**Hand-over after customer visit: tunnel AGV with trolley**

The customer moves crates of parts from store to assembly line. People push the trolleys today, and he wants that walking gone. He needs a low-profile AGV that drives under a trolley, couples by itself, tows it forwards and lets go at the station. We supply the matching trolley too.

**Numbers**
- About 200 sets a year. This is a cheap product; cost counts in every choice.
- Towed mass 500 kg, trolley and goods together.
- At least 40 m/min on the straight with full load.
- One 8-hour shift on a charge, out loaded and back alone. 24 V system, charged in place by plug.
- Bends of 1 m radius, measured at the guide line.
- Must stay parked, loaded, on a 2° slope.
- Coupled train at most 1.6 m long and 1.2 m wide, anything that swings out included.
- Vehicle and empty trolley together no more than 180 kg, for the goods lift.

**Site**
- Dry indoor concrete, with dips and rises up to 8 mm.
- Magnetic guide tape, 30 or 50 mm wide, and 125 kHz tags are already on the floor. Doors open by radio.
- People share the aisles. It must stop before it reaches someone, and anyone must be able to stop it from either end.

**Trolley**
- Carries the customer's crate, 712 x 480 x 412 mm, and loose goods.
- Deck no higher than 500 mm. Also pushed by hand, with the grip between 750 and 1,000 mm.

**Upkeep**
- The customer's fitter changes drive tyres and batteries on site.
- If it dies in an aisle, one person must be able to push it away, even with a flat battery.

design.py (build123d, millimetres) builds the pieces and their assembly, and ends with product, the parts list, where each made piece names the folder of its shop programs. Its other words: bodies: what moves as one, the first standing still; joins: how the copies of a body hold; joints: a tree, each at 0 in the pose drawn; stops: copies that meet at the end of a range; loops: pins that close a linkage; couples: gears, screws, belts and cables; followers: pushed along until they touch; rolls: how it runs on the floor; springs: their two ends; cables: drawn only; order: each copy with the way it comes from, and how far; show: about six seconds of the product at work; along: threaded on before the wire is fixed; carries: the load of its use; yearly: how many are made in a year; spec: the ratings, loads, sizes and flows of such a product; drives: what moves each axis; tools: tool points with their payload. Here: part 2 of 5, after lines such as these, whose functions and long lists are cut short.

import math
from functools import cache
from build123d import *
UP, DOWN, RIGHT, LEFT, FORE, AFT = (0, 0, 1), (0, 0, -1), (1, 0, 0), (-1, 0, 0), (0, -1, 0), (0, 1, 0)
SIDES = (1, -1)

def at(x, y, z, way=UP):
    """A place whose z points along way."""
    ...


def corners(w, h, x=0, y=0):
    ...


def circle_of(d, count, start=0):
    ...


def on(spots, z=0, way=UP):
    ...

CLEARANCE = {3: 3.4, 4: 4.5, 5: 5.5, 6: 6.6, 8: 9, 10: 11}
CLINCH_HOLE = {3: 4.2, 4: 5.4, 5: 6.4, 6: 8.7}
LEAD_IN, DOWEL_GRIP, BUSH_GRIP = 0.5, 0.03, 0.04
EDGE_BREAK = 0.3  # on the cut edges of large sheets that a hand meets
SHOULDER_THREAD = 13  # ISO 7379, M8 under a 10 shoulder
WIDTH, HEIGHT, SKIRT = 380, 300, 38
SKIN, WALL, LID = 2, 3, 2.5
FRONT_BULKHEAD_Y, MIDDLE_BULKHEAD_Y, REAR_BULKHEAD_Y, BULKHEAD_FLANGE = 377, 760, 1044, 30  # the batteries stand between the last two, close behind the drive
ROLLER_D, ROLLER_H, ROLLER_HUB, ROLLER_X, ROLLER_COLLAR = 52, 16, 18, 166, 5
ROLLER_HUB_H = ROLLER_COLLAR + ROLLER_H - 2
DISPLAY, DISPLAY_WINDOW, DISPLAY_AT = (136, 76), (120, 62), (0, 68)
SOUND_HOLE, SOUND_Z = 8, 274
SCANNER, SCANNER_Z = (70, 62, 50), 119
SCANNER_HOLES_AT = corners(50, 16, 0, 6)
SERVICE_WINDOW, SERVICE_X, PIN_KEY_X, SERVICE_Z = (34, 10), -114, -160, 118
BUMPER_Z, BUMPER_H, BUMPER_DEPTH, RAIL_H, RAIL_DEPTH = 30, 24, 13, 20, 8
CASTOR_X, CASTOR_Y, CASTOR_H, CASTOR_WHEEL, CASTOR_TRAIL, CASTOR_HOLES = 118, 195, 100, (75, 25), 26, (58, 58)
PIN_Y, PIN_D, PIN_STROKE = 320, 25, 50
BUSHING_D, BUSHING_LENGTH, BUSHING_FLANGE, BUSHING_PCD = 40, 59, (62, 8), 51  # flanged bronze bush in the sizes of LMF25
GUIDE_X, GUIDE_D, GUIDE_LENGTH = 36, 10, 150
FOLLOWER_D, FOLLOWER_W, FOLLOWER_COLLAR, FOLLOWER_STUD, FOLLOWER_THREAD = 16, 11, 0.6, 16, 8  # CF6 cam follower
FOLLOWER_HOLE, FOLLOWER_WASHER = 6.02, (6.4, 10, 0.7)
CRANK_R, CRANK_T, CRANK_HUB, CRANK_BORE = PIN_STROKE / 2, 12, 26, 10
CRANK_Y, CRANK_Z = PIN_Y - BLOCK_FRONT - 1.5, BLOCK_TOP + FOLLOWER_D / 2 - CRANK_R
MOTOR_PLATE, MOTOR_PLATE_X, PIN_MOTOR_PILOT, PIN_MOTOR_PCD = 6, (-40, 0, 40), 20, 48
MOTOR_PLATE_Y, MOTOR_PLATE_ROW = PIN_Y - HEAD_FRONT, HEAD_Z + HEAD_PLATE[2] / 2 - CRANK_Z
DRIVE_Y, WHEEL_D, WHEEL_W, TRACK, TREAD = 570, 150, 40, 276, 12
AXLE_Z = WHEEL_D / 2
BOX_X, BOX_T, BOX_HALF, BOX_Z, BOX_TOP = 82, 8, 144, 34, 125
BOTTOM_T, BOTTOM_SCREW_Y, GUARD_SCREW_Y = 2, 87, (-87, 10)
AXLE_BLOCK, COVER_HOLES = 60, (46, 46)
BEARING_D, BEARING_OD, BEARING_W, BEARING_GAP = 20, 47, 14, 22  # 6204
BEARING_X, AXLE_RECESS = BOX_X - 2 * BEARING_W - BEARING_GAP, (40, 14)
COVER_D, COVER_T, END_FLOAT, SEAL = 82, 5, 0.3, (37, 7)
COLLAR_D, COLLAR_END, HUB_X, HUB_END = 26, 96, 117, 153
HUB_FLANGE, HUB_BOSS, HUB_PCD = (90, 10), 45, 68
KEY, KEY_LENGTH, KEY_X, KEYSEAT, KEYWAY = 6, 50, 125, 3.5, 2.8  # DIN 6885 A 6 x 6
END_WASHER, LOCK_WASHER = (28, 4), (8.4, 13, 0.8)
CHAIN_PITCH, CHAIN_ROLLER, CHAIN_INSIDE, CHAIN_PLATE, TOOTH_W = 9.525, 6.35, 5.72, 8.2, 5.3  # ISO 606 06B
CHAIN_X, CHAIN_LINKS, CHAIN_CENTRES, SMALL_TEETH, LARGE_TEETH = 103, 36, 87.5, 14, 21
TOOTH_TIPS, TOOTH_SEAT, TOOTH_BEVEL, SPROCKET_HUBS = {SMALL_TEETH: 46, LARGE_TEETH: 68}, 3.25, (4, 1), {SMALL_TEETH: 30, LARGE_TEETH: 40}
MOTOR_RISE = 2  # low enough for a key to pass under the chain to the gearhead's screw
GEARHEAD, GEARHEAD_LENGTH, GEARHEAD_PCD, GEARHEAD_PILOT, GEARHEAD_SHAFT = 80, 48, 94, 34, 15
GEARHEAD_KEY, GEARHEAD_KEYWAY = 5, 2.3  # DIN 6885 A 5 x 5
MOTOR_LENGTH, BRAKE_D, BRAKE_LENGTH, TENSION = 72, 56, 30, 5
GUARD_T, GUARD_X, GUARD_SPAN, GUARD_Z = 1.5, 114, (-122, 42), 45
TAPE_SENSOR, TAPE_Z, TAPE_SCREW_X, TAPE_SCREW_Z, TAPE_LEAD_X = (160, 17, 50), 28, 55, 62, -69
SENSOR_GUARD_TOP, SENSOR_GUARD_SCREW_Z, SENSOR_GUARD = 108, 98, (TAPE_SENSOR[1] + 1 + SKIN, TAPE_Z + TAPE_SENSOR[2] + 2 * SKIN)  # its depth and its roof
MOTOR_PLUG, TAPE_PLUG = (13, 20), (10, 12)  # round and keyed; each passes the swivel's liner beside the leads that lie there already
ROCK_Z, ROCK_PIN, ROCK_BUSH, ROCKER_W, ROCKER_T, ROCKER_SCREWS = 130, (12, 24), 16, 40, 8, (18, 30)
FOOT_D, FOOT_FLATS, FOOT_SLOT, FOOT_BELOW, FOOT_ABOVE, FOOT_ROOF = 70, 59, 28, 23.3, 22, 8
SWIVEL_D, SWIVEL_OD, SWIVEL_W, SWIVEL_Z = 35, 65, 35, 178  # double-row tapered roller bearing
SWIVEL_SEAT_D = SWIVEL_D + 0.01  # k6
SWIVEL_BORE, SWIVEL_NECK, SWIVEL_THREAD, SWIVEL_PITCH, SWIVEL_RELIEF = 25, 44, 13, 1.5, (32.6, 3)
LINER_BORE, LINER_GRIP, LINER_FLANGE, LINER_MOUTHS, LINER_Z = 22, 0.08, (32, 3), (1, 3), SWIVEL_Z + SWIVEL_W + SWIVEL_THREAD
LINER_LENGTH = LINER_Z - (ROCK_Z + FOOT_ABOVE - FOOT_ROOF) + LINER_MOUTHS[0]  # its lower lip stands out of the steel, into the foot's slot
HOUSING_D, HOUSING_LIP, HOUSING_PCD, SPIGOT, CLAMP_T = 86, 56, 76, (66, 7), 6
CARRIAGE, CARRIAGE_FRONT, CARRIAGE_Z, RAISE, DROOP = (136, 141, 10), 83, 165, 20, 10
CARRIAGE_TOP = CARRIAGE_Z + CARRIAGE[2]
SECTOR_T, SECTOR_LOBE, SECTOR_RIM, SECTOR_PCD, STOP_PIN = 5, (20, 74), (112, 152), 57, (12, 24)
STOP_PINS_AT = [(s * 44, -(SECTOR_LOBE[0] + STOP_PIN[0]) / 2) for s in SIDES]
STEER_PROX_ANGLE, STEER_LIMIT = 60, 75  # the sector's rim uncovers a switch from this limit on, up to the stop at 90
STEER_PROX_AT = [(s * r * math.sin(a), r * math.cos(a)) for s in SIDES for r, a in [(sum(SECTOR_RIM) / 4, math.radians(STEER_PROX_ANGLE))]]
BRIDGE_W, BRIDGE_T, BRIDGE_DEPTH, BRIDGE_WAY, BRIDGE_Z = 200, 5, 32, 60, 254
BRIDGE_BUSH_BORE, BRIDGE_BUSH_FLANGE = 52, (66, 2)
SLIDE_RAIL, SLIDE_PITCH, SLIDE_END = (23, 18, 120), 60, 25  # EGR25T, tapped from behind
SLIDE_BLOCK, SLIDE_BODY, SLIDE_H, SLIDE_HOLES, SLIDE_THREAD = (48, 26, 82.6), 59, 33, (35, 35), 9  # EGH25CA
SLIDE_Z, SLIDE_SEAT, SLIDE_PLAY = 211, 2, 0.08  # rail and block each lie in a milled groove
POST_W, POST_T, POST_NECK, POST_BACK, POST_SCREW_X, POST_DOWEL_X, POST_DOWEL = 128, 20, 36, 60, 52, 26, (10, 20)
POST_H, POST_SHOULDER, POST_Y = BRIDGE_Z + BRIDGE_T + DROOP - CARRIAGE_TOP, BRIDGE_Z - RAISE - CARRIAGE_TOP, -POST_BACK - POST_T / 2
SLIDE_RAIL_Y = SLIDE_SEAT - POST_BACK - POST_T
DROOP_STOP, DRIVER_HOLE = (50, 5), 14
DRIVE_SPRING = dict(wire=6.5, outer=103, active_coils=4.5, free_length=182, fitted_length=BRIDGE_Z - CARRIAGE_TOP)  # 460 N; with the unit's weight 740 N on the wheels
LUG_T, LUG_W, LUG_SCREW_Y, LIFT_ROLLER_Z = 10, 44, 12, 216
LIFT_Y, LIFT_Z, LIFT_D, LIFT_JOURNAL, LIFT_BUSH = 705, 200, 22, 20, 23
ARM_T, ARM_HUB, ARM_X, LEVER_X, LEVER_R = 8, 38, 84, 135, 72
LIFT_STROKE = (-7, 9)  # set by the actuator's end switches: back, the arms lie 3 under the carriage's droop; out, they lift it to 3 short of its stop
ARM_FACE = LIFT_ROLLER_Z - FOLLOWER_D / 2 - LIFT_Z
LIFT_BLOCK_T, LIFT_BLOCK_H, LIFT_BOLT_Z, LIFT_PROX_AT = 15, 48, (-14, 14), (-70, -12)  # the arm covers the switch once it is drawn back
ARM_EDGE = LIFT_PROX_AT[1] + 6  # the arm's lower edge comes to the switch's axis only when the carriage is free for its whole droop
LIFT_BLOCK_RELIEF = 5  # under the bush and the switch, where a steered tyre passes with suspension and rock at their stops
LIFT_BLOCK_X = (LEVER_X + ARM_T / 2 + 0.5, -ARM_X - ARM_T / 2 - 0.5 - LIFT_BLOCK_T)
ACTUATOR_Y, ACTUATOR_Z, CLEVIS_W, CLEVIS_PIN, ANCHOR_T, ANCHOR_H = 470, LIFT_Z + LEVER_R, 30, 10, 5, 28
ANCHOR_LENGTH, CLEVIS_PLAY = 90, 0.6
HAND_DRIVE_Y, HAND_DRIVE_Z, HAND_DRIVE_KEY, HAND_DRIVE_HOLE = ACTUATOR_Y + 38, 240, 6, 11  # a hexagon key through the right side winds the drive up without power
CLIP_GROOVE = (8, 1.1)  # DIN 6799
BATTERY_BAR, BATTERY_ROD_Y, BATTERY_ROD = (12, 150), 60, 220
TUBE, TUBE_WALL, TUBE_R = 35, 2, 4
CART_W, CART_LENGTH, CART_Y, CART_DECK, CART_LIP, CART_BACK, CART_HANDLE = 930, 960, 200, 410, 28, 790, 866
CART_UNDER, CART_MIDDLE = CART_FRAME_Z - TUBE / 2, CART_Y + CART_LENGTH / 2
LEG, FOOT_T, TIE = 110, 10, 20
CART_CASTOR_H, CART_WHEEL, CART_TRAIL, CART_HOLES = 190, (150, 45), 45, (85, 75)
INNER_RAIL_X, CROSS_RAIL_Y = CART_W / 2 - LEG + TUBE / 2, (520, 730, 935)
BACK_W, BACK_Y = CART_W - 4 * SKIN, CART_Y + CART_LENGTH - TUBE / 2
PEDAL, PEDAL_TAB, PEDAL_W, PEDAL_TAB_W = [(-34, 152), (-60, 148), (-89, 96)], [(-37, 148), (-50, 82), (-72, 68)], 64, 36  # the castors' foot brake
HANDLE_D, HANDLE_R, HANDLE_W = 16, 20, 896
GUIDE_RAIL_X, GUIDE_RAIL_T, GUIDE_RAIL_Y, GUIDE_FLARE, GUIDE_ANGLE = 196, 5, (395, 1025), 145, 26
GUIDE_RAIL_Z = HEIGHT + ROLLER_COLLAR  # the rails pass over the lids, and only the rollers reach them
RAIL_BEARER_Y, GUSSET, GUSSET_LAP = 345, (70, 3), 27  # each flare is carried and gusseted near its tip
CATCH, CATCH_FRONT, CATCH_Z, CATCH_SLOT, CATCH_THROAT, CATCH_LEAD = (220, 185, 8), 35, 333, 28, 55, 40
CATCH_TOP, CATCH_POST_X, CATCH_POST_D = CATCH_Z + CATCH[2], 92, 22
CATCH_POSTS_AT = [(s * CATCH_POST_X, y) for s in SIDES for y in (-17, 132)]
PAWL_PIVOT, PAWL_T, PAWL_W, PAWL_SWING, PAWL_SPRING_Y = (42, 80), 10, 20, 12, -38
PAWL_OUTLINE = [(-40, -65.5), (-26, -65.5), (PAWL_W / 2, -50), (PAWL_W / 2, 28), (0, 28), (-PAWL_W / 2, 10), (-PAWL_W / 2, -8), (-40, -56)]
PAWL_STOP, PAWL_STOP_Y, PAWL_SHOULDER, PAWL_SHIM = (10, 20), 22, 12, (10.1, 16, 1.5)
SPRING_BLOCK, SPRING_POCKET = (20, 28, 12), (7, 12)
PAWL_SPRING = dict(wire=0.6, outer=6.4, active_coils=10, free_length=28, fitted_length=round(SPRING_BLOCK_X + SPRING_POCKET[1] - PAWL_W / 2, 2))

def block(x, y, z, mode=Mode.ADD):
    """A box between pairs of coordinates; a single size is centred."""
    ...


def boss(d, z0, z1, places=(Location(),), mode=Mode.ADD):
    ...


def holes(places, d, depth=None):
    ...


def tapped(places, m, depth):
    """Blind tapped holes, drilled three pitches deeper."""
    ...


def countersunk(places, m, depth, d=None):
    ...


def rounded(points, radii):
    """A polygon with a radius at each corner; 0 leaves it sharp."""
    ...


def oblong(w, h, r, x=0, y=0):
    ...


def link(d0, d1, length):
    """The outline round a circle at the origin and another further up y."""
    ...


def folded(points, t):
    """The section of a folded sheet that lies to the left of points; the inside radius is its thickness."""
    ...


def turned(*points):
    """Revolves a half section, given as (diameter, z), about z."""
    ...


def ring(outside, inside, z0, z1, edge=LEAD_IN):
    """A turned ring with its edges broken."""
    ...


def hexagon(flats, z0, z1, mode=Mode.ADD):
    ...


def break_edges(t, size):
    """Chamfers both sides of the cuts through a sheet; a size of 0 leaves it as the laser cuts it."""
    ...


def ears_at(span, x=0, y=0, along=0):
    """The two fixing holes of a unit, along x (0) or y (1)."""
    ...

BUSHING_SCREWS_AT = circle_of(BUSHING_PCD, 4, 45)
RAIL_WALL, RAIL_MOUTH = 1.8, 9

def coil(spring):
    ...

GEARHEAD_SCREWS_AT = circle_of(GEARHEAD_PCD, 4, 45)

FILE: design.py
SHAFT_START, SHAFT_END, SEAT_D, SLIP_D = BEARING_X + 0.5, HUB_END - 0.5, BEARING_D + 0.01, BEARING_D - 0.03  # k6 and g6


@cache
def make_wheel_shaft():
    """z is the distance from the middle of the drive unit."""
    with BuildPart() as part:
        turned((0, SHAFT_START), (SEAT_D - 2, SHAFT_START), (SEAT_D, SHAFT_START + 1), (SEAT_D, BOX_X), (COLLAR_D, BOX_X), (COLLAR_D, COLLAR_END - 1),
               (COLLAR_D - 1, COLLAR_END), (SLIP_D, COLLAR_END), (SLIP_D, SHAFT_END - 1), (SLIP_D - 2, SHAFT_END), (0, SHAFT_END))
        tapped([at(0, 0, SHAFT_START, DOWN), at(0, 0, SHAFT_END)], 8, 14)
        with BuildSketch(Plane.YZ.offset(BEARING_D / 2 - KEYSEAT)):
            with Locations((0, KEY_X)):
                SlotOverall(KEY_LENGTH, KEY, rotation=90)
        extrude(amount=KEY, mode=Mode.SUBTRACT)
    return part.part


@cache
def make_bearing_spacer():
    with BuildPart() as part:
        ring(COLLAR_D, BEARING_D + 0.5, 0, BEARING_GAP, 0.3)
    return part.part


@cache
def make_shaft_end_plate():
    with BuildPart() as part:
        boss(END_WASHER[0], 0, END_WASHER[1])
        holes([Location()], CLEARANCE[8])
    return part.part


@cache
def make_dust_cover():
    """Its spigot passes the side plate and keeps the outer bearing in, with end float for the plate's tolerance."""
    spigot, top = BEARING_OD - 0.1, BOX_T + COVER_T
    with BuildPart() as part:
        turned((SEAL[0] + 1, END_FLOAT), (spigot - 1, END_FLOAT), (spigot, END_FLOAT + LEAD_IN), (spigot, BOX_T), (COVER_D, BOX_T), (COVER_D, top), (COLLAR_D + 2, top),
               (COLLAR_D + 2, SEAL[1] + 2), (SEAL[0], SEAL[1] + 2), (SEAL[0], END_FLOAT + LEAD_IN))
        countersunk(on(corners(*COVER_HOLES), top), 6, COVER_T + 1)
    return part.part


@cache
def make_wheel_hub():
    length, (d, t) = HUB_END - HUB_X, HUB_FLANGE
    with BuildPart() as part:
        turned((BEARING_D + 1, 0), (d - 1, 0), (d, LEAD_IN), (d, t), (HUB_BOSS - 0.05, t), (HUB_BOSS - 0.05, length - 1), (HUB_BOSS - 2.05, length),
               (BEARING_D + 1, length), (BEARING_D, length - LEAD_IN), (BEARING_D, LEAD_IN))
        block((0, BEARING_D / 2 + KEYWAY), KEY, (0, length), Mode.SUBTRACT)
        holes(on(circle_of(HUB_PCD, 4, 45)), 6)
    return part.part


CHAIN_TILT = math.degrees(math.asin(MOTOR_RISE / CHAIN_CENTRES))
FIRST_GAP = {SMALL_TEETH: 90 - CHAIN_TILT, LARGE_TEETH: -90 - CHAIN_TILT}
SET_SCREW_X = BOX_X + BOX_T + 5.5


def pitch_radius(teeth):
    return CHAIN_PITCH / 2 / math.sin(math.pi / teeth)


def tooth_form(teeth):
    """ISO 606: half the angle that a roller's seat spans, and the radius of the flanks."""
    return math.radians(130 - 90 / teeth) / 2, round(0.15 * CHAIN_ROLLER * (teeth + 2))


def tooth_gap(teeth):
    """About its roller, opening toward +x."""
    half, flank = tooth_form(teeth)
    starts = [(-TOOTH_SEAT * math.cos(half), s * TOOTH_SEAT * math.sin(half)) for s in SIDES]
    with BuildSketch() as gap:
        with BuildLine():
            ThreePointArc(starts[0], (-TOOTH_SEAT, 0), starts[1])
            Line(*[JernArc(start, (math.sin(half), s * math.cos(half)), flank, s * math.degrees(CHAIN_ROLLER / flank)) @ 1 for s, start in zip(SIDES, starts)])
        make_face()
    return gap.sketch


def sprocket(teeth, span, bore, key, keyway):
    """About the chain's middle plane, its keyway toward +x; it is narrower than a stock one, to fit between side plate and wheel."""
    hub, tip, (deep, wide), half = SPROCKET_HUBS[teeth], TOOTH_TIPS[teeth], TOOTH_BEVEL, TOOTH_W / 2
    low, high = (round(x - CHAIN_X, 2) for x in span)
    side = lambda end: [(tip, half - wide), (tip - 2 * deep, half), *[(hub, half), (hub, end - LEAD_IN), (hub - 1, end)] * (end > half), (bore + 1, end), (bore, end - LEAD_IN)]
    turned(*side(high), *[(d, -z) for d, z in side(-low)[::-1]])
    gap = tooth_gap(teeth)
    with BuildSketch() as gaps:
        with PolarLocations(pitch_radius(teeth), teeth, FIRST_GAP[teeth]):
            add(gap)
    extrude(gaps.sketch, amount=TOOTH_W, both=True, mode=Mode.SUBTRACT)
    block((0, bore / 2 + keyway), key, (low, high), Mode.SUBTRACT)


@cache
def make_wheel_sprocket():
    with BuildPart() as part:
        sprocket(LARGE_TEETH, (COLLAR_END, HUB_X), BEARING_D, KEY, KEYWAY)
    return part.part


@cache
def make_motor_sprocket():
    hub = SPROCKET_HUBS[SMALL_TEETH] / 2
    with BuildPart() as part:
        sprocket(SMALL_TEETH, (BOX_X + BOX_T + 1, CHAIN_X + TOOTH_W / 2), GEARHEAD_SHAFT, GEARHEAD_KEY, GEARHEAD_KEYWAY)
        holes([at(hub, 0, SET_SCREW_X - CHAIN_X, RIGHT)], 5, hub - GEARHEAD_SHAFT / 2 - GEARHEAD_KEYWAY)
    return part.part


@cache
def make_chain_guard():
    """From the axle's plane on top of the side plate's inner face."""
    reach, axle = GUARD_X - BOX_X, AXLE_Z - BOX_TOP
    with BuildPart() as part:
        extrude(Plane.XZ.offset(-GUARD_SPAN[0]) * folded([(reach, GUARD_Z - BOX_TOP), (reach, GUARD_T), (-3, GUARD_T)], GUARD_T), amount=GUARD_SPAN[1] - GUARD_SPAN[0], dir=AFT)
        with BuildSketch(Plane.YZ):
            with Locations((0, axle - 25)):
                SlotCenterToCenter(50, 46, rotation=90)
        extrude(amount=2 * reach, mode=Mode.SUBTRACT)
        holes(on([(BOX_T / 2, y) for y in GUARD_SCREW_Y]), CLEARANCE[4], 2 * GUARD_T)
    return part.part


@cache
def make_sensor_guard():
    """From the face of the front end plate; aluminium, which leaves the tape's field alone. The sensor's plug stands in its open corner."""
    front, roof = -SENSOR_GUARD[0], SENSOR_GUARD[1]
    with BuildPart() as part:
        extrude(Plane.YZ * folded([(-SKIN, SENSOR_GUARD_TOP), (-SKIN, roof), (front, roof), (front, TAPE_Z - 2)], SKIN), amount=TAPE_SENSOR[0] / 2, both=True)
        holes([at(s * TAPE_SCREW_X, 0, SENSOR_GUARD_SCREW_Z, FORE) for s in SIDES], CLEARANCE[4], 2 * SKIN)
        extrude(Plane.XZ * oblong(80, 80, 2, TAPE_LEAD_X + TAPE_PLUG[0] / 2 + 2 - 40, roof - 4 * SKIN + 40), amount=-2 * front, both=True, mode=Mode.SUBTRACT)
    return part.part


# ---------------------------------------------------------------- swivel, suspension and lift

@cache
def make_swivel_shaft():
    """From the rock axis. The cables come down its bore and leave through the slot in its foot."""
    seat, d, (relief, width) = SWIVEL_Z - ROCK_Z, SWIVEL_SEAT_D, SWIVEL_RELIEF
    nut, end = seat + SWIVEL_W, seat + SWIVEL_W + SWIVEL_THREAD
    with BuildPart() as part:
        turned((SWIVEL_BORE, -FOOT_BELOW), (FOOT_D, -FOOT_BELOW), (FOOT_D, FOOT_ABOVE), (SWIVEL_NECK, FOOT_ABOVE), (SWIVEL_NECK, seat), (d, seat), (d, nut - 1),
               (relief, nut - 1), (relief, nut - 1 + width), (SWIVEL_D, nut - 1 + width), (SWIVEL_D, end - 1), (SWIVEL_D - 2, end), (SWIVEL_BORE + 2, end), (SWIVEL_BORE, end - 1))
        block(2 * FOOT_D, FOOT_SLOT, (-FOOT_BELOW, FOOT_ABOVE - FOOT_ROOF), Mode.SUBTRACT)
        for s in SIDES:
            block(FOOT_D, (s * FOOT_FLATS / 2, s * FOOT_D), (-FOOT_BELOW, FOOT_ABOVE), Mode.SUBTRACT)
        with Locations(*[at(0, s * FOOT_FLATS / 2, 0, (0, s, 0)) for s in SIDES]):
            CounterSinkHole((ROCK_PIN[0] - DOWEL_GRIP) / 2, ROCK_PIN[0] / 2 + LEAD_IN, FOOT_FLATS / 2, 90)
        holes(on(circle_of(SECTOR_PCD, 2), FOOT_ABOVE), 4, FOOT_ROOF + 1)
    return part.part


@cache
def make_swivel_liner():
    """From under its flange. It lines the whole bore, so the leads bear on its rounded mouths and never on the steel."""
    d, (flange, t), (lower, upper) = SWIVEL_BORE + LINER_GRIP, LINER_FLANGE, LINER_MOUTHS
    half = [(LINER_BORE, -LINER_LENGTH), (d - 0.6, -LINER_LENGTH), (d, 1 - LINER_LENGTH), (d, 0), (flange, 0), (flange, t), (LINER_BORE, t)]
    with BuildPart() as part:
        revolve(Plane.XZ * rounded([(size / 2, z) for size, z in half], [lower, 0, 0, 0, 0, 0, upper]), Axis.Z)
    return part.part


@cache
def make_stop_sector():
    """Its spoke meets the stop pins, and its rim runs under the two limit switches."""
    inside, outside = SECTOR_RIM
    gap = math.tan(math.radians(180 - STEER_PROX_ANGLE - STEER_LIMIT))
    with BuildPart() as part:
        with BuildSketch():
            Circle(outside / 2)
            Circle(inside / 2, mode=Mode.SUBTRACT)
            Polygon((0, 0), (-gap * outside, -outside), (gap * outside, -outside), align=None, mode=Mode.SUBTRACT)
            Circle(FOOT_D / 2)
            Rectangle(*SECTOR_LOBE, align=(Align.CENTER, Align.MIN))
        extrude(amount=SECTOR_T)
        holes([Location()], SWIVEL_NECK + 0.3)
        holes(on(circle_of(SECTOR_PCD, 2)), CLEARANCE[4])
    return part.part


HOUSING_H = SWIVEL_Z + SWIVEL_W - CARRIAGE_TOP
HOUSING_SCREWS_AT, CLAMP_SCREWS_AT = circle_of(HOUSING_PCD, 4, 45), circle_of(HOUSING_PCD, 4)


@cache
def make_swivel_housing():
    spigot, floor = SPIGOT[0] - 0.06, HOUSING_H - SWIVEL_W
    with BuildPart() as part:
        turned((HOUSING_LIP, -SPIGOT[1]), (spigot - 1, -SPIGOT[1]), (spigot, LEAD_IN - SPIGOT[1]), (spigot, 0), (HOUSING_D, 0), (HOUSING_D, HOUSING_H - LEAD_IN), (HOUSING_D - 1, HOUSING_H),
               (SWIVEL_OD + 1, HOUSING_H), (SWIVEL_OD, HOUSING_H - LEAD_IN), (SWIVEL_OD, floor), (HOUSING_LIP, floor))
        tapped(on(HOUSING_SCREWS_AT, 0, DOWN) + on(CLAMP_SCREWS_AT, HOUSING_H), 5, 12)
    return part.part


@cache
def make_clamp_ring():
    with BuildPart() as part:
        boss(HOUSING_D + 2, 0, CLAMP_T)
        holes([Location()], HOUSING_LIP)
        holes(on(CLAMP_SCREWS_AT), CLEARANCE[5])
    return part.part


POST_SCREWS_AT, POST_DOWELS_AT = ears_at(2 * POST_SCREW_X, 0, POST_Y), ears_at(2 * POST_DOWEL_X, 0, POST_Y)


@cache
def make_carriage():
    w, length, t = CARRIAGE
    with BuildPart() as part:
        extrude(oblong(w, length, 8, 0, length / 2 - CARRIAGE_FRONT), amount=t)
        extrude(oblong(SLIDE_RAIL[0] + 5, 20, 2, 0, SLIDE_RAIL_Y + 1 - 10), amount=t, mode=Mode.SUBTRACT)  # the slide's rail passes here
        with Locations((0, 0, t)):
            CounterSinkHole(SPIGOT[0] / 2, SPIGOT[0] / 2 + LEAD_IN, None, 90)
        holes(on(POST_SCREWS_AT), CLEARANCE[10])
        holes(on(POST_DOWELS_AT), POST_DOWEL[0] - DOWEL_GRIP)
        holes(on(HOUSING_SCREWS_AT), CLEARANCE[5])
        holes(on(STOP_PINS_AT), STOP_PIN[0] - DOWEL_GRIP)
        holes(on(STEER_PROX_AT), 8)
        tapped([at(s * w / 2, y, t / 2, (s, 0, 0)) for s in SIDES for y in (-LUG_SCREW_Y, LUG_SCREW_Y)], 6, 12)
    return part.part


SLIDE_SCREWS_AT = [(0, POST_H - SLIDE_END - k * SLIDE_PITCH) for k in range(2)]
POST_COUNTERBORE, POST_DOWEL_HOLE, POST_THREAD = (11, 6), (POST_DOWEL[0] + 0.02, 11), 17


def post_outline(stock=0):
    half = [(POST_W / 2, -stock), (POST_W / 2, 30), (POST_NECK / 2 + 16, POST_SHOULDER), (POST_NECK / 2, POST_SHOULDER), (POST_NECK / 2, POST_H + stock)]
    radii = [0, 5, 3, 1.5, 0]
    return rounded([(s * x, y) for s in SIDES for x, y in half[::s]], radii + radii[::-1])


@cache
def make_slide_post():
    """Stands on the carriage and carries the slide's rail; its shoulders meet the bridge at the top of the travel."""
    (sink, sunk), (dowel, deep) = POST_COUNTERBORE, POST_DOWEL_HOLE
    in_foot = lambda spots: [at(x, 0, POST_T / 2, FORE) for x, _ in spots]
    with BuildPart() as part:
        extrude(post_outline(), amount=POST_T, dir=UP)
        block(SLIDE_RAIL[0] + SLIDE_PLAY, (0, POST_H), (POST_T - SLIDE_SEAT, POST_T), Mode.SUBTRACT)
        with Locations(*on(SLIDE_SCREWS_AT, 0, DOWN)):
            CounterBoreHole(CLEARANCE[6] / 2, sink / 2, sunk)
        tapped(in_foot(POST_SCREWS_AT), 10, POST_THREAD)
        holes(in_foot(POST_DOWELS_AT), dowel, deep + 0.5)
        holes(in_foot(POST_DOWELS_AT), round(dowel - 0.2, 1), deep + 3.5)
        tapped([at(0, POST_H, POST_T / 2, AFT)], 6, 13)
    return part.part


@cache
def make_droop_stop():
    with BuildPart() as part:
        boss(DROOP_STOP[0], 0, DROOP_STOP[1])
        countersunk([at(0, 0, DROOP_STOP[1])], 6, DROOP_STOP[1] + 1)
    return part.part


@cache
def make_drive_spring():
    return coil(DRIVE_SPRING)


LUG_RISE = LIFT_ROLLER_Z - CARRIAGE_Z - CARRIAGE[2] / 2


@cache
def make_lift_lug():
    with BuildPart() as part:
        extrude(rounded([(-LUG_W / 2, -10), (LUG_W / 2, -10), (LUG_W / 2, 10), (10, LUG_RISE + 9), (-10, LUG_RISE + 9), (-LUG_W / 2, 10)], [3, 3, 10, 8, 8, 10]), amount=LUG_T)
        countersunk(on(ears_at(2 * LUG_SCREW_Y), LUG_T), 6, LUG_T + 1)
        holes(on([(0, LUG_RISE)]), FOLLOWER_HOLE)
    return part.part


LIFT_SPAN = LIFT_BLOCK_X[0] + LIFT_BLOCK_T - LIFT_BLOCK_X[1]


@cache
def make_lift_shaft():
    d, journal = LIFT_JOURNAL - 0.05, LIFT_BLOCK_T + 0.3
    half = [(0, 0), (d - 2, 0), (d, 1), (d, journal), (LIFT_D, journal)]
    with BuildPart() as part:
        turned(*half, *[(size, LIFT_SPAN - z) for size, z in half[::-1]])
    return part.part


@cache
def make_lift_arm():
    """Its flat top lies under the carriage's roller, and its lower edge trips the switch."""
    tip, hub = DRIVE_Y - LIFT_Y - 14, ARM_HUB / 2
    with BuildPart() as part:
        with BuildSketch():
            Circle(hub)
            add(rounded([(0, hub), (-110, ARM_FACE), (tip, ARM_FACE), (tip, ARM_EDGE), (-60, ARM_EDGE), (0, -hub)], [0, 20, 3, 6, 40, 0]))
        extrude(amount=ARM_T)
        holes([Location()], LIFT_D + 0.3)
    return part.part


@cache
def make_lift_lever():
    with BuildPart() as part:
        extrude(link(ARM_HUB, ANCHOR_H, LEVER_R), amount=ARM_T)
        holes([Location()], LIFT_D + 0.3)
        holes(on([(0, LEVER_R)]), CLEVIS_PIN + 0.2)
    return part.part


@cache
def make_lift_bearing_block():
    back, front = MIDDLE_BULKHEAD_Y - LIFT_Y, LIFT_PROX_AT[0] - 13
    half = LIFT_BLOCK_H / 2
    low = LIFT_BLOCK_RELIEF - half
    with BuildPart() as part:
        extrude(rounded([(back, -half), (back, half), (-15, half), (front, 0), (front, low), (15, low), (25, -half)], [0, 0, 12, 8, 8, 12, 12]), amount=LIFT_BLOCK_T)
        with Locations((0, 0, LIFT_BLOCK_T)):
            CounterSinkHole(LIFT_BUSH / 2, LIFT_BUSH / 2 + LEAD_IN, None, 90)
        holes(on([LIFT_PROX_AT]), 8)
        tapped([at(back, z, LIFT_BLOCK_T / 2, RIGHT) for z in LIFT_BOLT_Z], 8, 19)
    return part.part


@cache
def make_actuator_pin():
    d, grip, (groove, width) = CLEVIS_PIN - 0.05, CLEVIS_W + CLEVIS_PLAY, CLIP_GROOVE
    end = grip + width + 3
    with BuildPart() as part:
        turned((0, -3), (14, -3), (14, 0), (d, 0), (d, grip), (groove, grip), (groove, grip + width), (d, grip + width), (d, end - LEAD_IN), (d - 1, end), (0, end))
    return part.part


# ---------------------------------------------------------------- trolley

def square_tube(length, mitres=(0, 0), size=TUBE):
    """Along x about its middle; length is that of its -y face, toward which a mitre of 45 runs out."""
    ends = [size * math.tan(math.radians(m)) for m in mitres]
    with BuildPart() as part:
        with BuildSketch(Plane.YZ):
            RectangleRounded(size, size, TUBE_R)
            RectangleRounded(size - 2 * TUBE_WALL, size - 2 * TUBE_WALL, TUBE_R - TUBE_WALL, mode=Mode.SUBTRACT)
        extrude(amount=length / 2, both=True)
        for s, back in zip((-1, 1), ends):
            if back:
                extrude(rounded([(s * (length / 2 + 1), -size / 2 - 1), (s * (length / 2 + 1), size / 2 + 1), (s * (length / 2 - back - 1), size / 2 + 1)], ()),
                        amount=size, both=True, mode=Mode.SUBTRACT)
    return part.part


POST_Z = CART_CASTOR_H + FOOT_T

TUBES = {  # length, mitres, size
    "End rail": (CART_W, (45, 45), TUBE),
    "Side rail": (CART_LENGTH, (45, 45), TUBE),
    "Inner rail": (CART_LENGTH - 2 * TUBE, (0, 0), TUBE),
    "Cross rail": (2 * INNER_RAIL_X - TUBE, (0, 0), TUBE),
    "Catch bearer": (CROSS_RAIL_Y[0] - CART_Y - 1.5 * TUBE, (0, 0), TUBE),
    "Rail bearer": (INNER_RAIL_X - CATCH_POST_X - TUBE, (0, 0), TUBE),
    "Leg post": (CART_UNDER - POST_Z, (0, 0), TUBE),
    "Leg tie": (LEG - 2 * TUBE, (0, 0), TIE),
    "Upright": (CART_BACK - CART_DECK, (0, 45), TUBE),
    "Top rail": (BACK_W, (45, 45), TUBE),
    "Low rail": (BACK_W - 2 * TUBE, (0, 0), TUBE),
}


@cache
def make_end_rail():
    return square_tube(*TUBES["End rail"])


@cache
def make_side_rail():
    return square_tube(*TUBES["Side rail"])


@cache
def make_inner_rail():
    return square_tube(*TUBES["Inner rail"])


@cache
def make_cross_rail():
    return square_tube(*TUBES["Cross rail"])


@cache
def make_catch_bearer():
    return square_tube(*TUBES["Catch bearer"])


@cache
def make_rail_bearer():
    return square_tube(*TUBES["Rail bearer"])


@cache
def make_leg_post():
    return square_tube(*TUBES["Leg post"])


@cache
def make_leg_tie():
    return square_tube(*TUBES["Leg tie"])


@cache
def make_upright():
    return square_tube(*TUBES["Upright"])


@cache
def make_top_rail():
    return square_tube(*TUBES["Top rail"])


@cache
def make_low_rail():
    return square_tube(*TUBES["Low rail"])


@cache
def make_foot_plate():
    with BuildPart() as part:
        extrude(oblong(LEG, LEG, TUBE_R), amount=FOOT_T)
        holes(on(corners(*CART_HOLES)), 8)
    return part.part


@cache
def make_trolley_deck(edge=EDGE_BREAK):
    half = CART_W / 2
    with BuildPart() as part:
        extrude(Plane.XZ * folded([(-half, CART_LIP), (-half, 0), (half, 0), (half, CART_LIP)], SKIN), amount=CART_LENGTH / 2, both=True)
        break_edges(SKIN, edge)
    return part.part


HANDLE_H = CART_HANDLE - CART_BACK - HANDLE_D / 2


@cache
def make_handle():
    half = HANDLE_W / 2
    with BuildPart() as part:
        with BuildLine(Plane.XZ) as path:
            FilletPolyline((-half, 0), (-half, HANDLE_H), (half, HANDLE_H), (half, 0), radius=HANDLE_R)
        with BuildSketch():
            with Locations((-half, 0)):
                Circle(HANDLE_D / 2)
        sweep(path=path.line)
    return part.part


@cache
def make_guide_rail(edge=EDGE_BREAK):
    """From the middle of the face that the guide rollers meet; both ends flare."""
    half, out, on_by = (GUIDE_RAIL_Y[1] - GUIDE_RAIL_Y[0]) / 2, GUIDE_FLARE * math.sin(math.radians(GUIDE_ANGLE)), GUIDE_FLARE * math.cos(math.radians(GUIDE_ANGLE))
    with BuildPart() as part:
        extrude(folded([(out, half + on_by), (0, half), (0, -half), (out, -half - on_by)], GUIDE_RAIL_T), amount=CART_UNDER - GUIDE_RAIL_Z, dir=UP)
        break_edges(GUIDE_RAIL_T, edge)
    return part.part


@cache
def make_rail_gusset():
    """From the guide rail's back, level with the tubes' underside; it laps on a tube's side."""
    (w, t), foot = GUSSET, GUIDE_RAIL_Z + 5 - CART_UNDER
    with BuildPart() as part:
        extrude(rounded([(0, foot), (10, foot), (w, 0), (w, GUSSET_LAP), (0, GUSSET_LAP)], [0, 3, 3, 2, 2]), amount=t, dir=UP)
    return part.part


def rail_back(y):
    """How far from the middle the back of a guide rail lies."""
    beyond, angle = max(GUIDE_RAIL_Y[0] - y, y - GUIDE_RAIL_Y[1]), math.radians(GUIDE_ANGLE)
    return GUIDE_RAIL_X + (GUIDE_RAIL_T if beyond < 0 else GUIDE_RAIL_T / math.cos(angle) + beyond * math.tan(angle))


GUSSETS_AT = [(max(rail_back(y + s * GUSSET[1] / 2) for s in SIDES), y) for tube in (RAIL_BEARER_Y, *CROSS_RAIL_Y, BACK_Y) for y in [tube - (TUBE + GUSSET[1]) / 2]]


@cache
def make_catch_post():
    length = CART_UNDER - CATCH_TOP
    with BuildPart() as part:
        turned((0, 0), (CATCH_POST_D - 1, 0), (CATCH_POST_D, LEAD_IN), (CATCH_POST_D, length), (0, length))
        tapped([at(0, 0, 0, DOWN)], 8, 14)
    return part.part


PAWL_STOP_AT = (PAWL_PIVOT[0] + (PAWL_W + PAWL_STOP[0]) / 2, PAWL_PIVOT[1] + PAWL_STOP_Y)


@cache
def make_catch_plate():
    w, length, t = CATCH
    half, back = CATCH_SLOT / 2, length - CATCH_FRONT
    with BuildPart() as part:
        with BuildSketch():
            add(oblong(w, length, 10, 0, length / 2 - CATCH_FRONT))
            Circle(half, mode=Mode.SUBTRACT)
            Polygon(*[(s * x, y) for s in SIDES for x, y in [(half, 0), (half, CATCH_THROAT), (half + CATCH_LEAD, back)][::s]], align=None, mode=Mode.SUBTRACT)
        extrude(amount=t)
        countersunk(on(CATCH_POSTS_AT, 0, DOWN), 8, t + 1)
        holes(on([(s * PAWL_PIVOT[0], PAWL_PIVOT[1]) for s in SIDES]), 8)
        holes(on([(s * PAWL_STOP_AT[0], PAWL_STOP_AT[1]) for s in SIDES]), PAWL_STOP[0] - DOWEL_GRIP)
    return part.part


@cache
def make_spring_block():
    with BuildPart() as part:
        block((0, SPRING_BLOCK[0]), SPRING_BLOCK[1], (0, SPRING_BLOCK[2]))
        holes([at(0, 0, SPRING_BLOCK[2] / 2, LEFT)], *SPRING_POCKET)
    return part.part


@cache
def make_pawl():
    with BuildPart() as part:
        extrude(rounded(PAWL_OUTLINE, [1, 3, 0, 3, 3, 10, 20, 6]), amount=PAWL_T)
        holes([Location()], GUIDE_D + 0.2)
    return part.part


@cache
def make_pawl_spring():
    return coil(PAWL_SPRING)


# ---------------------------------------------------------------- standard parts

HEX_KEY = {3: 2.5, 4: 3, 5: 4, 6: 5, 8: 6, 10: 8}
SMALL_KEY = {3: 2, 4: 2.5, 5: 3, 6: 4, 8: 5}


def shank(m, length, top=0):
    return [(0, -length), (m - 1, -length), (m, 0.5 - length), (m, top)]


@cache
def make_cap_screw(m, length):  # ISO 4762
    head = {3: 5.5, 4: 7, 5: 8.5, 6: 10, 8: 13, 10: 16}[m]
    with BuildPart() as part:
        turned(*shank(m, length), (head, 0), (head, 0.9 * m), (head - 0.2 * m, m), (0, m))
        hexagon(HEX_KEY[m], 0.45 * m, m, Mode.SUBTRACT)
    return part.part


@cache
def make_button_screw(m, length):  # ISO 7380
    head, high = {3: 5.7, 4: 7.6, 5: 9.5, 6: 10.5}[m], 0.55 * m
    with BuildPart() as part:
        turned(*shank(m, length), (head, 0), (head, 0.15 * high), (0.85 * head, 0.6 * high), (0.55 * head, high), (0, high))
        hexagon(SMALL_KEY[m], 0.4 * high, high, Mode.SUBTRACT)
    return part.part


@cache
def make_flat_screw(m, length):  # ISO 10642
    with BuildPart() as part:
        turned(*shank(m, length, -0.62 * m), (2.24 * m, 0), (0, 0))
        hexagon(SMALL_KEY[m], -0.44 * m, 0, Mode.SUBTRACT)
    return part.part


@cache
def make_hex_screw():  # ISO 4017, M4 x 8
    with BuildPart() as part:
        turned(*shank(4, 8), (0, 0))
        hexagon(7, 0, 2.8)
    return part.part


@cache
def make_set_screw(m, length):  # ISO 4026
    with BuildPart() as part:
        turned(*shank(m, length), (0, 0))
        hexagon(m / 2, -0.4 * length, 0, Mode.SUBTRACT)
    return part.part


@cache
def make_shoulder_screw(length):  # ISO 7379, 10 shoulder
    with BuildPart() as part:
        turned(*shank(8, length + SHOULDER_THREAD, -length), (GUIDE_D - 0.03, -length), (GUIDE_D - 0.03, 0), (16, 0), (16, 6), (14, 7), (0, 7))
        hexagon(5, 3, 7, Mode.SUBTRACT)
    return part.part


@cache
def make_nut(m, flats, high):  # ISO 4035 and panel nuts
    with BuildPart() as part:
        hexagon(flats, 0, high)
        holes([Location()], m)
    return part.part


@cache
def make_battery_nut():
    with BuildPart() as part:
        hexagon(10, 0, 5.2)
        turned((0, 5.2), (9.4, 5.2), (8, 7), (0, 7))
        holes([Location()], 6)
    return part.part


@cache
def make_washer(inside, outside, t):  # ISO 7089, DIN 988 and lock washers
    with BuildPart() as part:
        boss(outside, 0, t)
        holes([Location()], inside)
    return part.part


@cache
def make_dowel(d, length):  # ISO 2338
    with BuildPart() as part:
        turned((0, 0), (0.8 * d, 0), (d, 0.1 * d), (d, length - 0.1 * d), (0.8 * d, length), (0, length))
    return part.part


@cache
def make_clinch_nut(m):
    d, high = {3: (6.3, 1.5), 4: (7.9, 2), 5: (8.7, 2), 6: (11, 4)}[m]
    with BuildPart() as part:
        turned((m, -0.9), (CLINCH_HOLE[m], -0.9), (CLINCH_HOLE[m], 0), (d, 0), (d, high), (m, high))
    return part.part


@cache
def make_battery_rod():
    with BuildPart() as part:
        turned(*shank(6, BATTERY_ROD), (0, 0))
    return part.part


@cache
def make_spacer(m, flats, length, stud):
    """A hexagon spacer, male below and female above."""
    with BuildPart() as part:
        hexagon(flats, 0, length)
        boss(m, -stud, 0)
        holes([at(0, 0, length)], m, 2.4 * m)
    return part.part


@cache
def make_clip(groove):  # DIN 6799
    outside, mouth, t = {8: (16, 6.5, 1), 12: (23, 10.4, 1.3)}[groove]
    with BuildPart() as part:
        boss(outside, 0, t)
        holes([Location()], groove)
        block((0, outside), mouth, (0, t), Mode.SUBTRACT)
    return part.part


@cache
def make_ring(outside, inside, width, edge=0.3):
    """A bearing's ring, a bush or a seal."""
    with BuildPart() as part:
        ring(outside, inside, 0, width, edge)
    return part.part


@cache
def make_lock_nut():  # KM7, M35 x 1.5
    with BuildPart() as part:
        turned((SWIVEL_D, 0), (44, 0), (52, 2.5), (52, 8), (SWIVEL_D, 8))
        with PolarLocations(26, 4):
            Box(4, 5, 20, mode=Mode.SUBTRACT)
    return part.part


@cache
def make_wheel_key():
    with BuildPart() as part:
        with BuildSketch():
            SlotOverall(KEY_LENGTH - 0.1, KEY - 0.02)
        extrude(amount=KEY)
    return part.part


BUSHING_SCREW_SEAT = 2.9


@cache
def make_pin_bearing():  # LMF25 sizes, from the flange's outer face, in which its screws are sunk
    d, t = BUSHING_FLANGE
    with BuildPart() as part:
        turned((PIN_D + 0.04, 0), (d, 0), (d, t), (BUSHING_D, t), (BUSHING_D, BUSHING_LENGTH - 1), (BUSHING_D - 2, BUSHING_LENGTH), (PIN_D + 0.04, BUSHING_LENGTH))
        holes(on(BUSHING_SCREWS_AT), CLEARANCE[5])
        holes(on(BUSHING_SCREWS_AT), 9, t - BUSHING_SCREW_SEAT)
    return part.part


def slide_section(play=0):
    """The rail from its back, with a ball groove in each flank; the balls aren't drawn"""
    half, high = SLIDE_RAIL[0] / 2 + play, SLIDE_RAIL[1] + play
    flank = [(half, 0), (half, 8), (half - 2.5, 10.5), (half - 2.5, 12.5), (half, 15), (half, high)]
    return Plane.XZ * rounded([(s * x, z) for s in SIDES for x, z in flank[::s]], ())


@cache
def make_slide_rail():
    """In the slide post's frame, from the floor of its groove."""
    with BuildPart() as part:
        extrude(Pos(0, POST_H) * slide_section(), amount=SLIDE_RAIL[2], dir=FORE)
        holes(on(SLIDE_SCREWS_AT, 0, DOWN), 6, SLIDE_THREAD)
    return part.part


@cache
def make_slide_block():
    """From the rail's back; its end caps are smaller than its body, and lead it into the slide plate's groove."""
    w, high, length = SLIDE_BLOCK
    with BuildPart() as part:
        block(w - 1, length, (SLIDE_H - high, SLIDE_H - LEAD_IN))
        chamfer(part.edges().filter_by(Axis.Z), 1.5)
        block(w, SLIDE_BODY, (SLIDE_H - high, SLIDE_H))
        extrude(slide_section(0.05), amount=length, both=True, mode=Mode.SUBTRACT)
        holes(on(corners(*SLIDE_HOLES), SLIDE_H), 6, SLIDE_THREAD)
    return part.part


@cache
def make_bridge_bush():
    """From the top of the bridge; its slit skirt snaps under it."""
    d, (flange, t), low = BRIDGE_WAY - 0.1, BRIDGE_BUSH_FLANGE, -BRIDGE_T - 5
    half = [(BRIDGE_BUSH_BORE + 4, low), (d - 1, low), (d + 1.2, -BRIDGE_T), (d, -BRIDGE_T), (d, 0), (flange, 0), (flange, t), (BRIDGE_BUSH_BORE, t), (BRIDGE_BUSH_BORE, -t), (BRIDGE_BUSH_BORE + 4, -2 * t)]
    with BuildPart() as part:
        revolve(Plane.XZ * rounded([(size / 2, z) for size, z in half], [0] * 6 + [1, 3]), Axis.Z)
        with Locations((0, 0, low / 2 - t)):
            with PolarLocations(d / 2, 8):
                Box(8, 2, -low, mode=Mode.SUBTRACT)
    return part.part


@cache
def make_cam_follower():  # CF6
    with BuildPart() as part:
        top = FOLLOWER_COLLAR + FOLLOWER_W
        turned(*shank(6, FOLLOWER_STUD), (11, 0), (11, FOLLOWER_COLLAR), (FOLLOWER_D, FOLLOWER_COLLAR), (FOLLOWER_D, top), (0, top))
        hexagon(3, top - 4, top, Mode.SUBTRACT)
    return part.part


# ---------------------------------------------------------------- bought drives

def chain_rollers():
    """Roller centres, with the large sprocket at the origin and the small one along y; the first lies on the large one."""
    big, small = pitch_radius(LARGE_TEETH), pitch_radius(SMALL_TEETH)
    lean = math.asin((big - small) / CHAIN_CENTRES)
    run = CHAIN_CENTRES * math.cos(lean)
    round_big, straight = (math.pi / 2 + lean) * LARGE_TEETH / math.tau, run / CHAIN_PITCH
    half = []
    for k in range(CHAIN_LINKS // 2 + 1):
        if k <= round_big:
            half.append((big * math.sin(k * math.tau / LARGE_TEETH), -big * math.cos(k * math.tau / LARGE_TEETH)))
        elif k <= round_big + straight:
            s = (k - round_big) * CHAIN_PITCH
            half.append((big * math.cos(lean) - s * math.sin(lean), big * math.sin(lean) + s * math.cos(lean)))
        else:
            a = (CHAIN_LINKS // 2 - k) * math.tau / SMALL_TEETH
            half.append((small * math.sin(a), CHAIN_CENTRES + small * math.cos(a)))
    return half + [(-x, y) for x, y in half[-2:0:-1]]


@cache
def make_chain():
    rollers = chain_rollers()
    links = [Pos((a[0] + b[0]) / 2, (a[1] + b[1]) / 2) * Rot(0, 0, math.degrees(math.atan2(b[1] - a[1], b[0] - a[0]))) for a, b in zip(rollers, rollers[1:] + rollers[:1])]
    with BuildPart() as part:
        boss(CHAIN_ROLLER, -CHAIN_INSIDE / 2 - 0.5, CHAIN_INSIDE / 2 + 0.5, on(rollers))
        for outer, t in enumerate((1.3, 1)):
            with BuildSketch(*[Plane.XY.offset(s * (CHAIN_INSIDE / 2 + 1.2 * outer + t / 2)) for s in SIDES]):
                with Locations(*links[outer::2]):
                    SlotCenterToCenter(CHAIN_PITCH, CHAIN_PLATE - 0.4 * outer)
            extrude(amount=t / 2, both=True)
    return part.part


# The gearmotor is drawn from its mounting face, the shaft along +z and +x upward.
@cache
def make_gearhead():
    with BuildPart() as part:
        extrude(oblong(GEARHEAD, GEARHEAD, 6), amount=-GEARHEAD_LENGTH)
        boss(GEARHEAD_PILOT, 0, 5)
        holes([Location()], GEARHEAD_SHAFT + 0.1, 25)
        holes(on(GEARHEAD_SCREWS_AT), 6, 14)
    return part.part


@cache
def make_gearhead_shaft():
    d, end = GEARHEAD_SHAFT - 0.02, CHAIN_X + 4 - BOX_X
    with BuildPart() as part:
        turned((0, -24.9), (d, -24.9), (d, end - 1), (d - 2, end), (0, end))
        block((0, GEARHEAD_SHAFT / 2 + 2), GEARHEAD_KEY - 0.02, (7, end - 2))
    return part.part


MOTOR_SOCKET_Z, MOTOR_PLUG_X = -GEARHEAD_LENGTH - MOTOR_LENGTH + 56, GEARHEAD / 2 + 8


@cache
def make_drive_motor():
    back = -GEARHEAD_LENGTH - MOTOR_LENGTH
    with BuildPart() as part:
        extrude(Plane.XY.offset(-GEARHEAD_LENGTH) * oblong(GEARHEAD, GEARHEAD, 14), amount=-MOTOR_LENGTH)
        with Locations((0, 0, back + MOTOR_LENGTH / 2)):  # cooling grooves
            with Locations(*[(x, s * GEARHEAD / 2) for s in SIDES for x in range(-20, 21, 10)]):
                Box(4, 6, MOTOR_LENGTH - 20, mode=Mode.SUBTRACT)
        block((GEARHEAD / 2, GEARHEAD / 2 + 16), 22, (MOTOR_SOCKET_Z - 26, MOTOR_SOCKET_Z))  # terminal box
        boss(MOTOR_PLUG[0], MOTOR_SOCKET_Z, MOTOR_SOCKET_Z + MOTOR_PLUG[1], [Pos(MOTOR_PLUG_X, 0)])  # its plug: three poles for power, seven for Hall sensors and brake
    return part.part


@cache
def make_brake():
    back = -GEARHEAD_LENGTH - MOTOR_LENGTH
    with BuildPart() as part:
        turned((0, back), (BRAKE_D, back), (BRAKE_D, back - BRAKE_LENGTH + 4), (BRAKE_D - 8, back - BRAKE_LENGTH), (0, back - BRAKE_LENGTH))
    return part.part


WEB_X, WEB_T = HUB_X + HUB_FLANGE[1], 10


@cache
def make_wheel_core():
    rim, near, far, web = WHEEL_D - 2 * TREAD, -WHEEL_W / 2, WHEEL_W / 2, WEB_X - TRACK / 2
    with BuildPart() as part:
        turned((HUB_BOSS + 1, web), (rim - 16, web), (rim - 12, near), (rim, near), (rim, far), (rim - 12, far), (rim - 18, web + WEB_T), (HUB_BOSS, web + WEB_T), (HUB_BOSS, web + LEAD_IN))
        holes(on(circle_of(HUB_PCD, 4, 45)), CLEARANCE[6])
    return part.part


@cache
def make_tyre(outside, inside, width):
    with BuildPart() as part:
        revolve(Plane.XZ * rounded([(inside / 2, -width / 2), (outside / 2, -width / 2), (outside / 2, width / 2), (inside / 2, width / 2)], [0, width / 10, width / 10, 0]), Axis.Z)
    return part.part


PIN_GEARBOX, PIN_MOTOR, PIN_WORM, PIN_WORM_X = (60, 48), (42, 67), (30, 32), -24


@cache
def make_pin_motor():
    """The worm lies beside its wheel, and the motor hangs under it, along +y."""
    (d, length), (can, more), (worm, reach) = PIN_GEARBOX, PIN_MOTOR, PIN_WORM
    worm_axis = [at(PIN_WORM_X, 0, -length / 2, AFT)]
    with BuildPart() as part:
        turned((0, -length), (d - 4, -length), (d, 2 - length), (d, 0), (PIN_MOTOR_PILOT, 0), (PIN_MOTOR_PILOT, 5), (0, 5))
        boss(worm, 6 - reach, reach, worm_axis)
        boss(can, reach, reach + more, worm_axis)
        holes([Location()], CRANK_BORE + 0.1, 15)
        holes(on(circle_of(PIN_MOTOR_PCD, 4, 45)), 5, 9)
    return part.part


@cache
def make_pin_motor_shaft():
    end = CRANK_Y - MOTOR_PLATE_Y + MOTOR_PLATE - 0.5
    with BuildPart() as part:
        boss(CRANK_BORE - 0.02, -14.9, end)
        block(CRANK_BORE, (CRANK_BORE / 2 - 0.5, CRANK_BORE), (7, end), Mode.SUBTRACT)
    return part.part


ACTUATOR_LENGTH, ACTUATOR_ROD, ACTUATOR_DROP = LIFT_Y - ACTUATOR_Y, 20, 42


@cache
def make_actuator():
    """From its rear pin, pushing along +y."""
    eye = CLEVIS_W - 2 * ANCHOR_T - 2 * CLEVIS_PLAY
    with BuildPart() as part:
        extrude(Plane.XZ.offset(-18) * oblong(44, 84, 16, 0, -ACTUATOR_DROP / 2 - 1), amount=-40)
        extrude(Plane.YZ * oblong(40, 24, 11.9, 8, 0), amount=eye / 2, both=True)
        boss(36, 58, ACTUATOR_LENGTH - 45, [at(0, 0, 0, AFT)])
        boss(40, 58, 160, [at(0, 0, -ACTUATOR_DROP, AFT)])
        holes([at(0, ACTUATOR_LENGTH - 45, 0, AFT)], ACTUATOR_ROD + 0.1, 110 - LIFT_STROKE[0])
        holes([at(0, 0, 0, RIGHT)], CLEVIS_PIN + 0.05, CLEVIS_W)
        with BuildSketch(Plane.YZ.offset(22)):  # the hand drive's socket
            with Locations((HAND_DRIVE_Y - ACTUATOR_Y, HAND_DRIVE_Z - ACTUATOR_Z)):
                RegularPolygon(HAND_DRIVE_KEY / 2, 6, major_radius=False)
        extrude(amount=-10, mode=Mode.SUBTRACT)
    return part.part


@cache
def make_actuator_rod():
    with BuildPart() as part:
        boss(ACTUATOR_ROD, ACTUATOR_LENGTH - 155, ACTUATOR_LENGTH - 26, [at(0, 0, 0, AFT)])
        extrude(Plane.YZ * oblong(42, 24, 5, ACTUATOR_LENGTH - 9, 0), amount=CLEVIS_W / 2, both=True)
        block(ARM_T + 2 * CLEVIS_PLAY, (ACTUATOR_LENGTH - 21, ACTUATOR_LENGTH + 20), 30, Mode.SUBTRACT)
        holes([at(0, ACTUATOR_LENGTH, 0, RIGHT)], CLEVIS_PIN + 0.05, CLEVIS_W)
    return part.part


# ---------------------------------------------------------------- castors and rollers, drawn from the floor

FRONT_CASTOR = dict(high=CASTOR_H, wheel=CASTOR_WHEEL, trail=CASTOR_TRAIL, bolts=CASTOR_HOLES, m=6, t=3, race=52, axle=8)
CART_CASTOR = dict(high=CART_CASTOR_H, wheel=CART_WHEEL, trail=CART_TRAIL, bolts=CART_HOLES, m=8, t=4, race=78, axle=14)


def castor_plate(high, bolts, m, t, race, **_):
    extrude(Plane.XY.offset(high) * oblong(bolts[0] + 2.8 * m, bolts[1] + 2.8 * m, m), amount=-t)
    holes(on(corners(*bolts), high), CLEARANCE[m], 2 * t)
    boss(race, high - t - race / 6, high - t)
    holes([at(0, 0, high - t - race / 6)], race / 3 + 0.1, race / 8)


def castor_fork(high, wheel, trail, t, race, axle, **_):
    (d, w), top = wheel, high - t - race / 6 - 0.1
    half, crown = w / 2 + 1.5 + t, 0.42 * race
    cheek = rounded([(-crown, top), (-crown, top - 0.2 * d), (trail - axle, d / 2 - axle), (trail + axle, d / 2 - axle), (crown + trail / 3, top - 0.2 * d), (crown + trail / 3, top)], [0, axle, axle / 2, axle / 2, axle, 0])
    extrude(Plane.YZ * cheek, amount=half, both=True)
    block(2 * (half - t), 4 * d, (0, top - t), Mode.SUBTRACT)
    block(2 * half, (-crown, t - crown), (top - 0.17 * d, top))
    boss(axle, -half, half, [at(0, trail, d / 2, RIGHT)])
    with BuildSketch(*[Plane(at(s * half, trail, d / 2, (s, 0, 0))) for s in SIDES]) as heads:  # the axle bolt's head and nut
        RegularPolygon(0.75 * axle, 6, major_radius=False)
    extrude(heads.sketch, amount=axle / 2)
    boss(race, top - t, top)
    boss(race / 3, top, top + race / 8)


@cache
def make_front_castor_plate():
    with BuildPart() as part:
        castor_plate(**FRONT_CASTOR)
    return part.part


@cache
def make_front_castor_fork():
    with BuildPart() as part:
        castor_fork(**FRONT_CASTOR)
    return part.part


@cache
def make_trolley_castor_plate():
    with BuildPart() as part:
        castor_plate(**CART_CASTOR)
    return part.part


@cache
def make_trolley_castor_fork():
    with BuildPart() as part:
        castor_fork(**CART_CASTOR)
    return part.part


@cache
def make_brake_pedal():
    """On the front of a trolley castor's fork: a tread that locks the wheel, and a tab that frees it."""
    front, (top, knee, toe) = -0.42 * CART_CASTOR["race"], PEDAL
    with BuildPart() as part:
        extrude(Plane.YZ * folded(PEDAL, 3), amount=PEDAL_W / 2, both=True)
        block((PEDAL_W / 2 - PEDAL_TAB_W, PEDAL_W), (2 * toe[0], 0), (0, toe[1] + 16), Mode.SUBTRACT)
        extrude(Plane.YZ.offset(PEDAL_W / 2 - 2) * folded(PEDAL_TAB, 3), amount=PEDAL_TAB_W - 4, dir=LEFT)
        block(PEDAL_W, (front - 6, front), (knee[1] - 4, top[1] + 8))
    return part.part


@cache
def make_castor_wheel(d, w, axle):
    hub, web = w / 2 + 1.3, w / 5
    half = [(axle + 0.1, hub), (2.2 * axle, hub), (2.4 * axle, web), (0.68 * d, web), (0.72 * d, w / 2), (d, w / 2)]
    with BuildPart() as part:
        revolve(Plane.XZ * rounded([(size / 2, s * z) for s in SIDES for size, z in half[::s]], [0] * 5 + [w / 6] * 2), Axis.Z)
    return part.part


@cache
def make_roller_hub():
    with BuildPart() as part:
        turned((6.2, 0), (ROLLER_HUB + 4, 0), (ROLLER_HUB + 4, ROLLER_COLLAR), (ROLLER_HUB, ROLLER_COLLAR), (ROLLER_HUB, ROLLER_HUB_H), (6.2, ROLLER_HUB_H))
    return part.part


# ---------------------------------------------------------------- bought electrics; panel fittings stand on z = 0

BARREL = 12


def panel_fitting(thread, behind, *head):
    turned((0, -behind), (thread - 2, -behind), (thread - 2, -BARREL), (thread, -BARREL), (thread, 0), *head)


@cache
def make_push_button():
    with BuildPart() as part:
        panel_fitting(16, 28, (19, 0), (19, 3), (17, 5), (13.5, 5), (13.5, 4), (13, 4), (13, 6), (0, 6.5))
    return part.part


@cache
def make_stop_button():
    with BuildPart() as part:
        panel_fitting(22, 40, (29, 0), (29, 8), (18, 10), (18, 15), (32, 16), (32, 23), (26, 27), (0, 29))
    return part.part


@cache
def make_selector():
    with BuildPart() as part:
        panel_fitting(22, 36, (29, 0), (29, 8), (25, 11), (0, 11))
        extrude(Plane.XY.offset(11) * oblong(7, 24, 3), amount=11)
    return part.part


@cache
def make_lamp():
    with BuildPart() as part:
        panel_fitting(22, 24, (46, 0), (46, 8), (0, 8))
        revolve(Plane.XZ * rounded([(0, 8), (21.5, 8), (20, 36), (0, 36)], [0, 0, 12, 0]), Axis.Z)
    return part.part


@cache
def make_main_switch():
    with BuildPart() as part:
        panel_fitting(22, 45, (44, 0), (44, 5), (32, 8), (0, 8))
        extrude(Plane.XY.offset(8) * oblong(9, 40, 4), amount=8)
    return part.part


@cache
def make_charging_socket():
    with BuildPart() as part:
        panel_fitting(22, 26, (32, 0), (32, 3), (26, 3), (26, 12), (0, 12))
        holes(on(circle_of(12, 3, 90), 12), 3.5, 10)  # plus, minus and pilot, sunk out of a finger's reach
    return part.part


@cache
def make_release_switch():
    with BuildPart() as part:
        panel_fitting(22, 36, (29, 0), (29, 8), (20, 11), (0, 11))
        block(2.5, 9, (3, 11), Mode.SUBTRACT)  # keyhole
    return part.part


@cache
def make_antenna():
    with BuildPart() as part:
        panel_fitting(16, 18, (46, 0), (46, 8), (36, 14), (0, 15))
    return part.part


def snap_in(bezel, window, high, deep):
    """A bezel, and a case that a barb on each side holds behind the skin."""
    w, h = window[0] - 0.4, window[1] - 0.4
    extrude(oblong(*bezel, 3), amount=high)
    extrude(oblong(w, h, 1), amount=-deep)
    extrude(Plane.XZ * rounded([(s * x, z) for s in SIDES for x, z in [(w / 2 + 0.7, -SKIN), (w / 2 - 0.5, -SKIN - 8)][::s]], ()), amount=h / 4, both=True)


@cache
def make_display():
    with BuildPart() as part:
        snap_in(DISPLAY, DISPLAY_WINDOW, 4, 28)
        block(86, 46, (3, 4), Mode.SUBTRACT)
        extrude(oblong(9, 22, 3, 55), amount=5)  # its key
    return part.part


@cache
def make_display_glass():
    with BuildPart() as part:
        block(86, 46, (3, 3.8))
    return part.part


@cache
def make_service_socket():
    with BuildPart() as part:
        snap_in((42, 14), SERVICE_WINDOW, 2, 20)
        block(17, 7, (-6, 2), Mode.SUBTRACT)
    return part.part


@cache
def make_sounder():
    with BuildPart() as part:
        boss(32, 0, 20)
        holes([Location()], SOUND_HOLE - 2, 3)
    return part.part


@cache
def make_scanner():
    """From the middle of its back, looking along -y through the waist."""
    w, d, h = SCANNER
    with BuildPart() as part:
        for grow, low, high in ((0, -h / 2, -h / 2 + 10), (-3, -h / 2 + 10, h / 2 - 12), (0, h / 2 - 12, h / 2)):
            front = rounded([(-w / 2, -1), (-w / 2, -d - grow), (w / 2, -d - grow), (w / 2, -1)], [0, 18 - 3 * grow, 18 - 3 * grow, 0])
            extrude(Plane.XY.offset(low) * front, amount=high - low)
        block(w, (-1, 0), h - 2 * SKIN)
        holes([at(x, 0, z, AFT) for x, z in SCANNER_HOLES_AT], 4, 9)
    return part.part


@cache
def make_safety_edge():
    front, neck, foot = -RAIL_DEPTH - BUMPER_DEPTH, RAIL_MOUTH / 2, RAIL_H / 2 - RAIL_WALL - 0.2
    half = [(-RAIL_DEPTH + RAIL_WALL + 1.8, foot), (-RAIL_DEPTH + RAIL_WALL, foot), (-RAIL_DEPTH + RAIL_WALL, neck), (-RAIL_DEPTH, neck), (-RAIL_DEPTH, BUMPER_H / 2), (front, BUMPER_H / 2)]
    with BuildPart() as part:
        extrude(Plane.YZ * rounded([(y, s * z) for s in SIDES for y, z in half[::s]], [0] * 5 + [8, 8]), amount=WIDTH / 2, both=True)
    return part.part
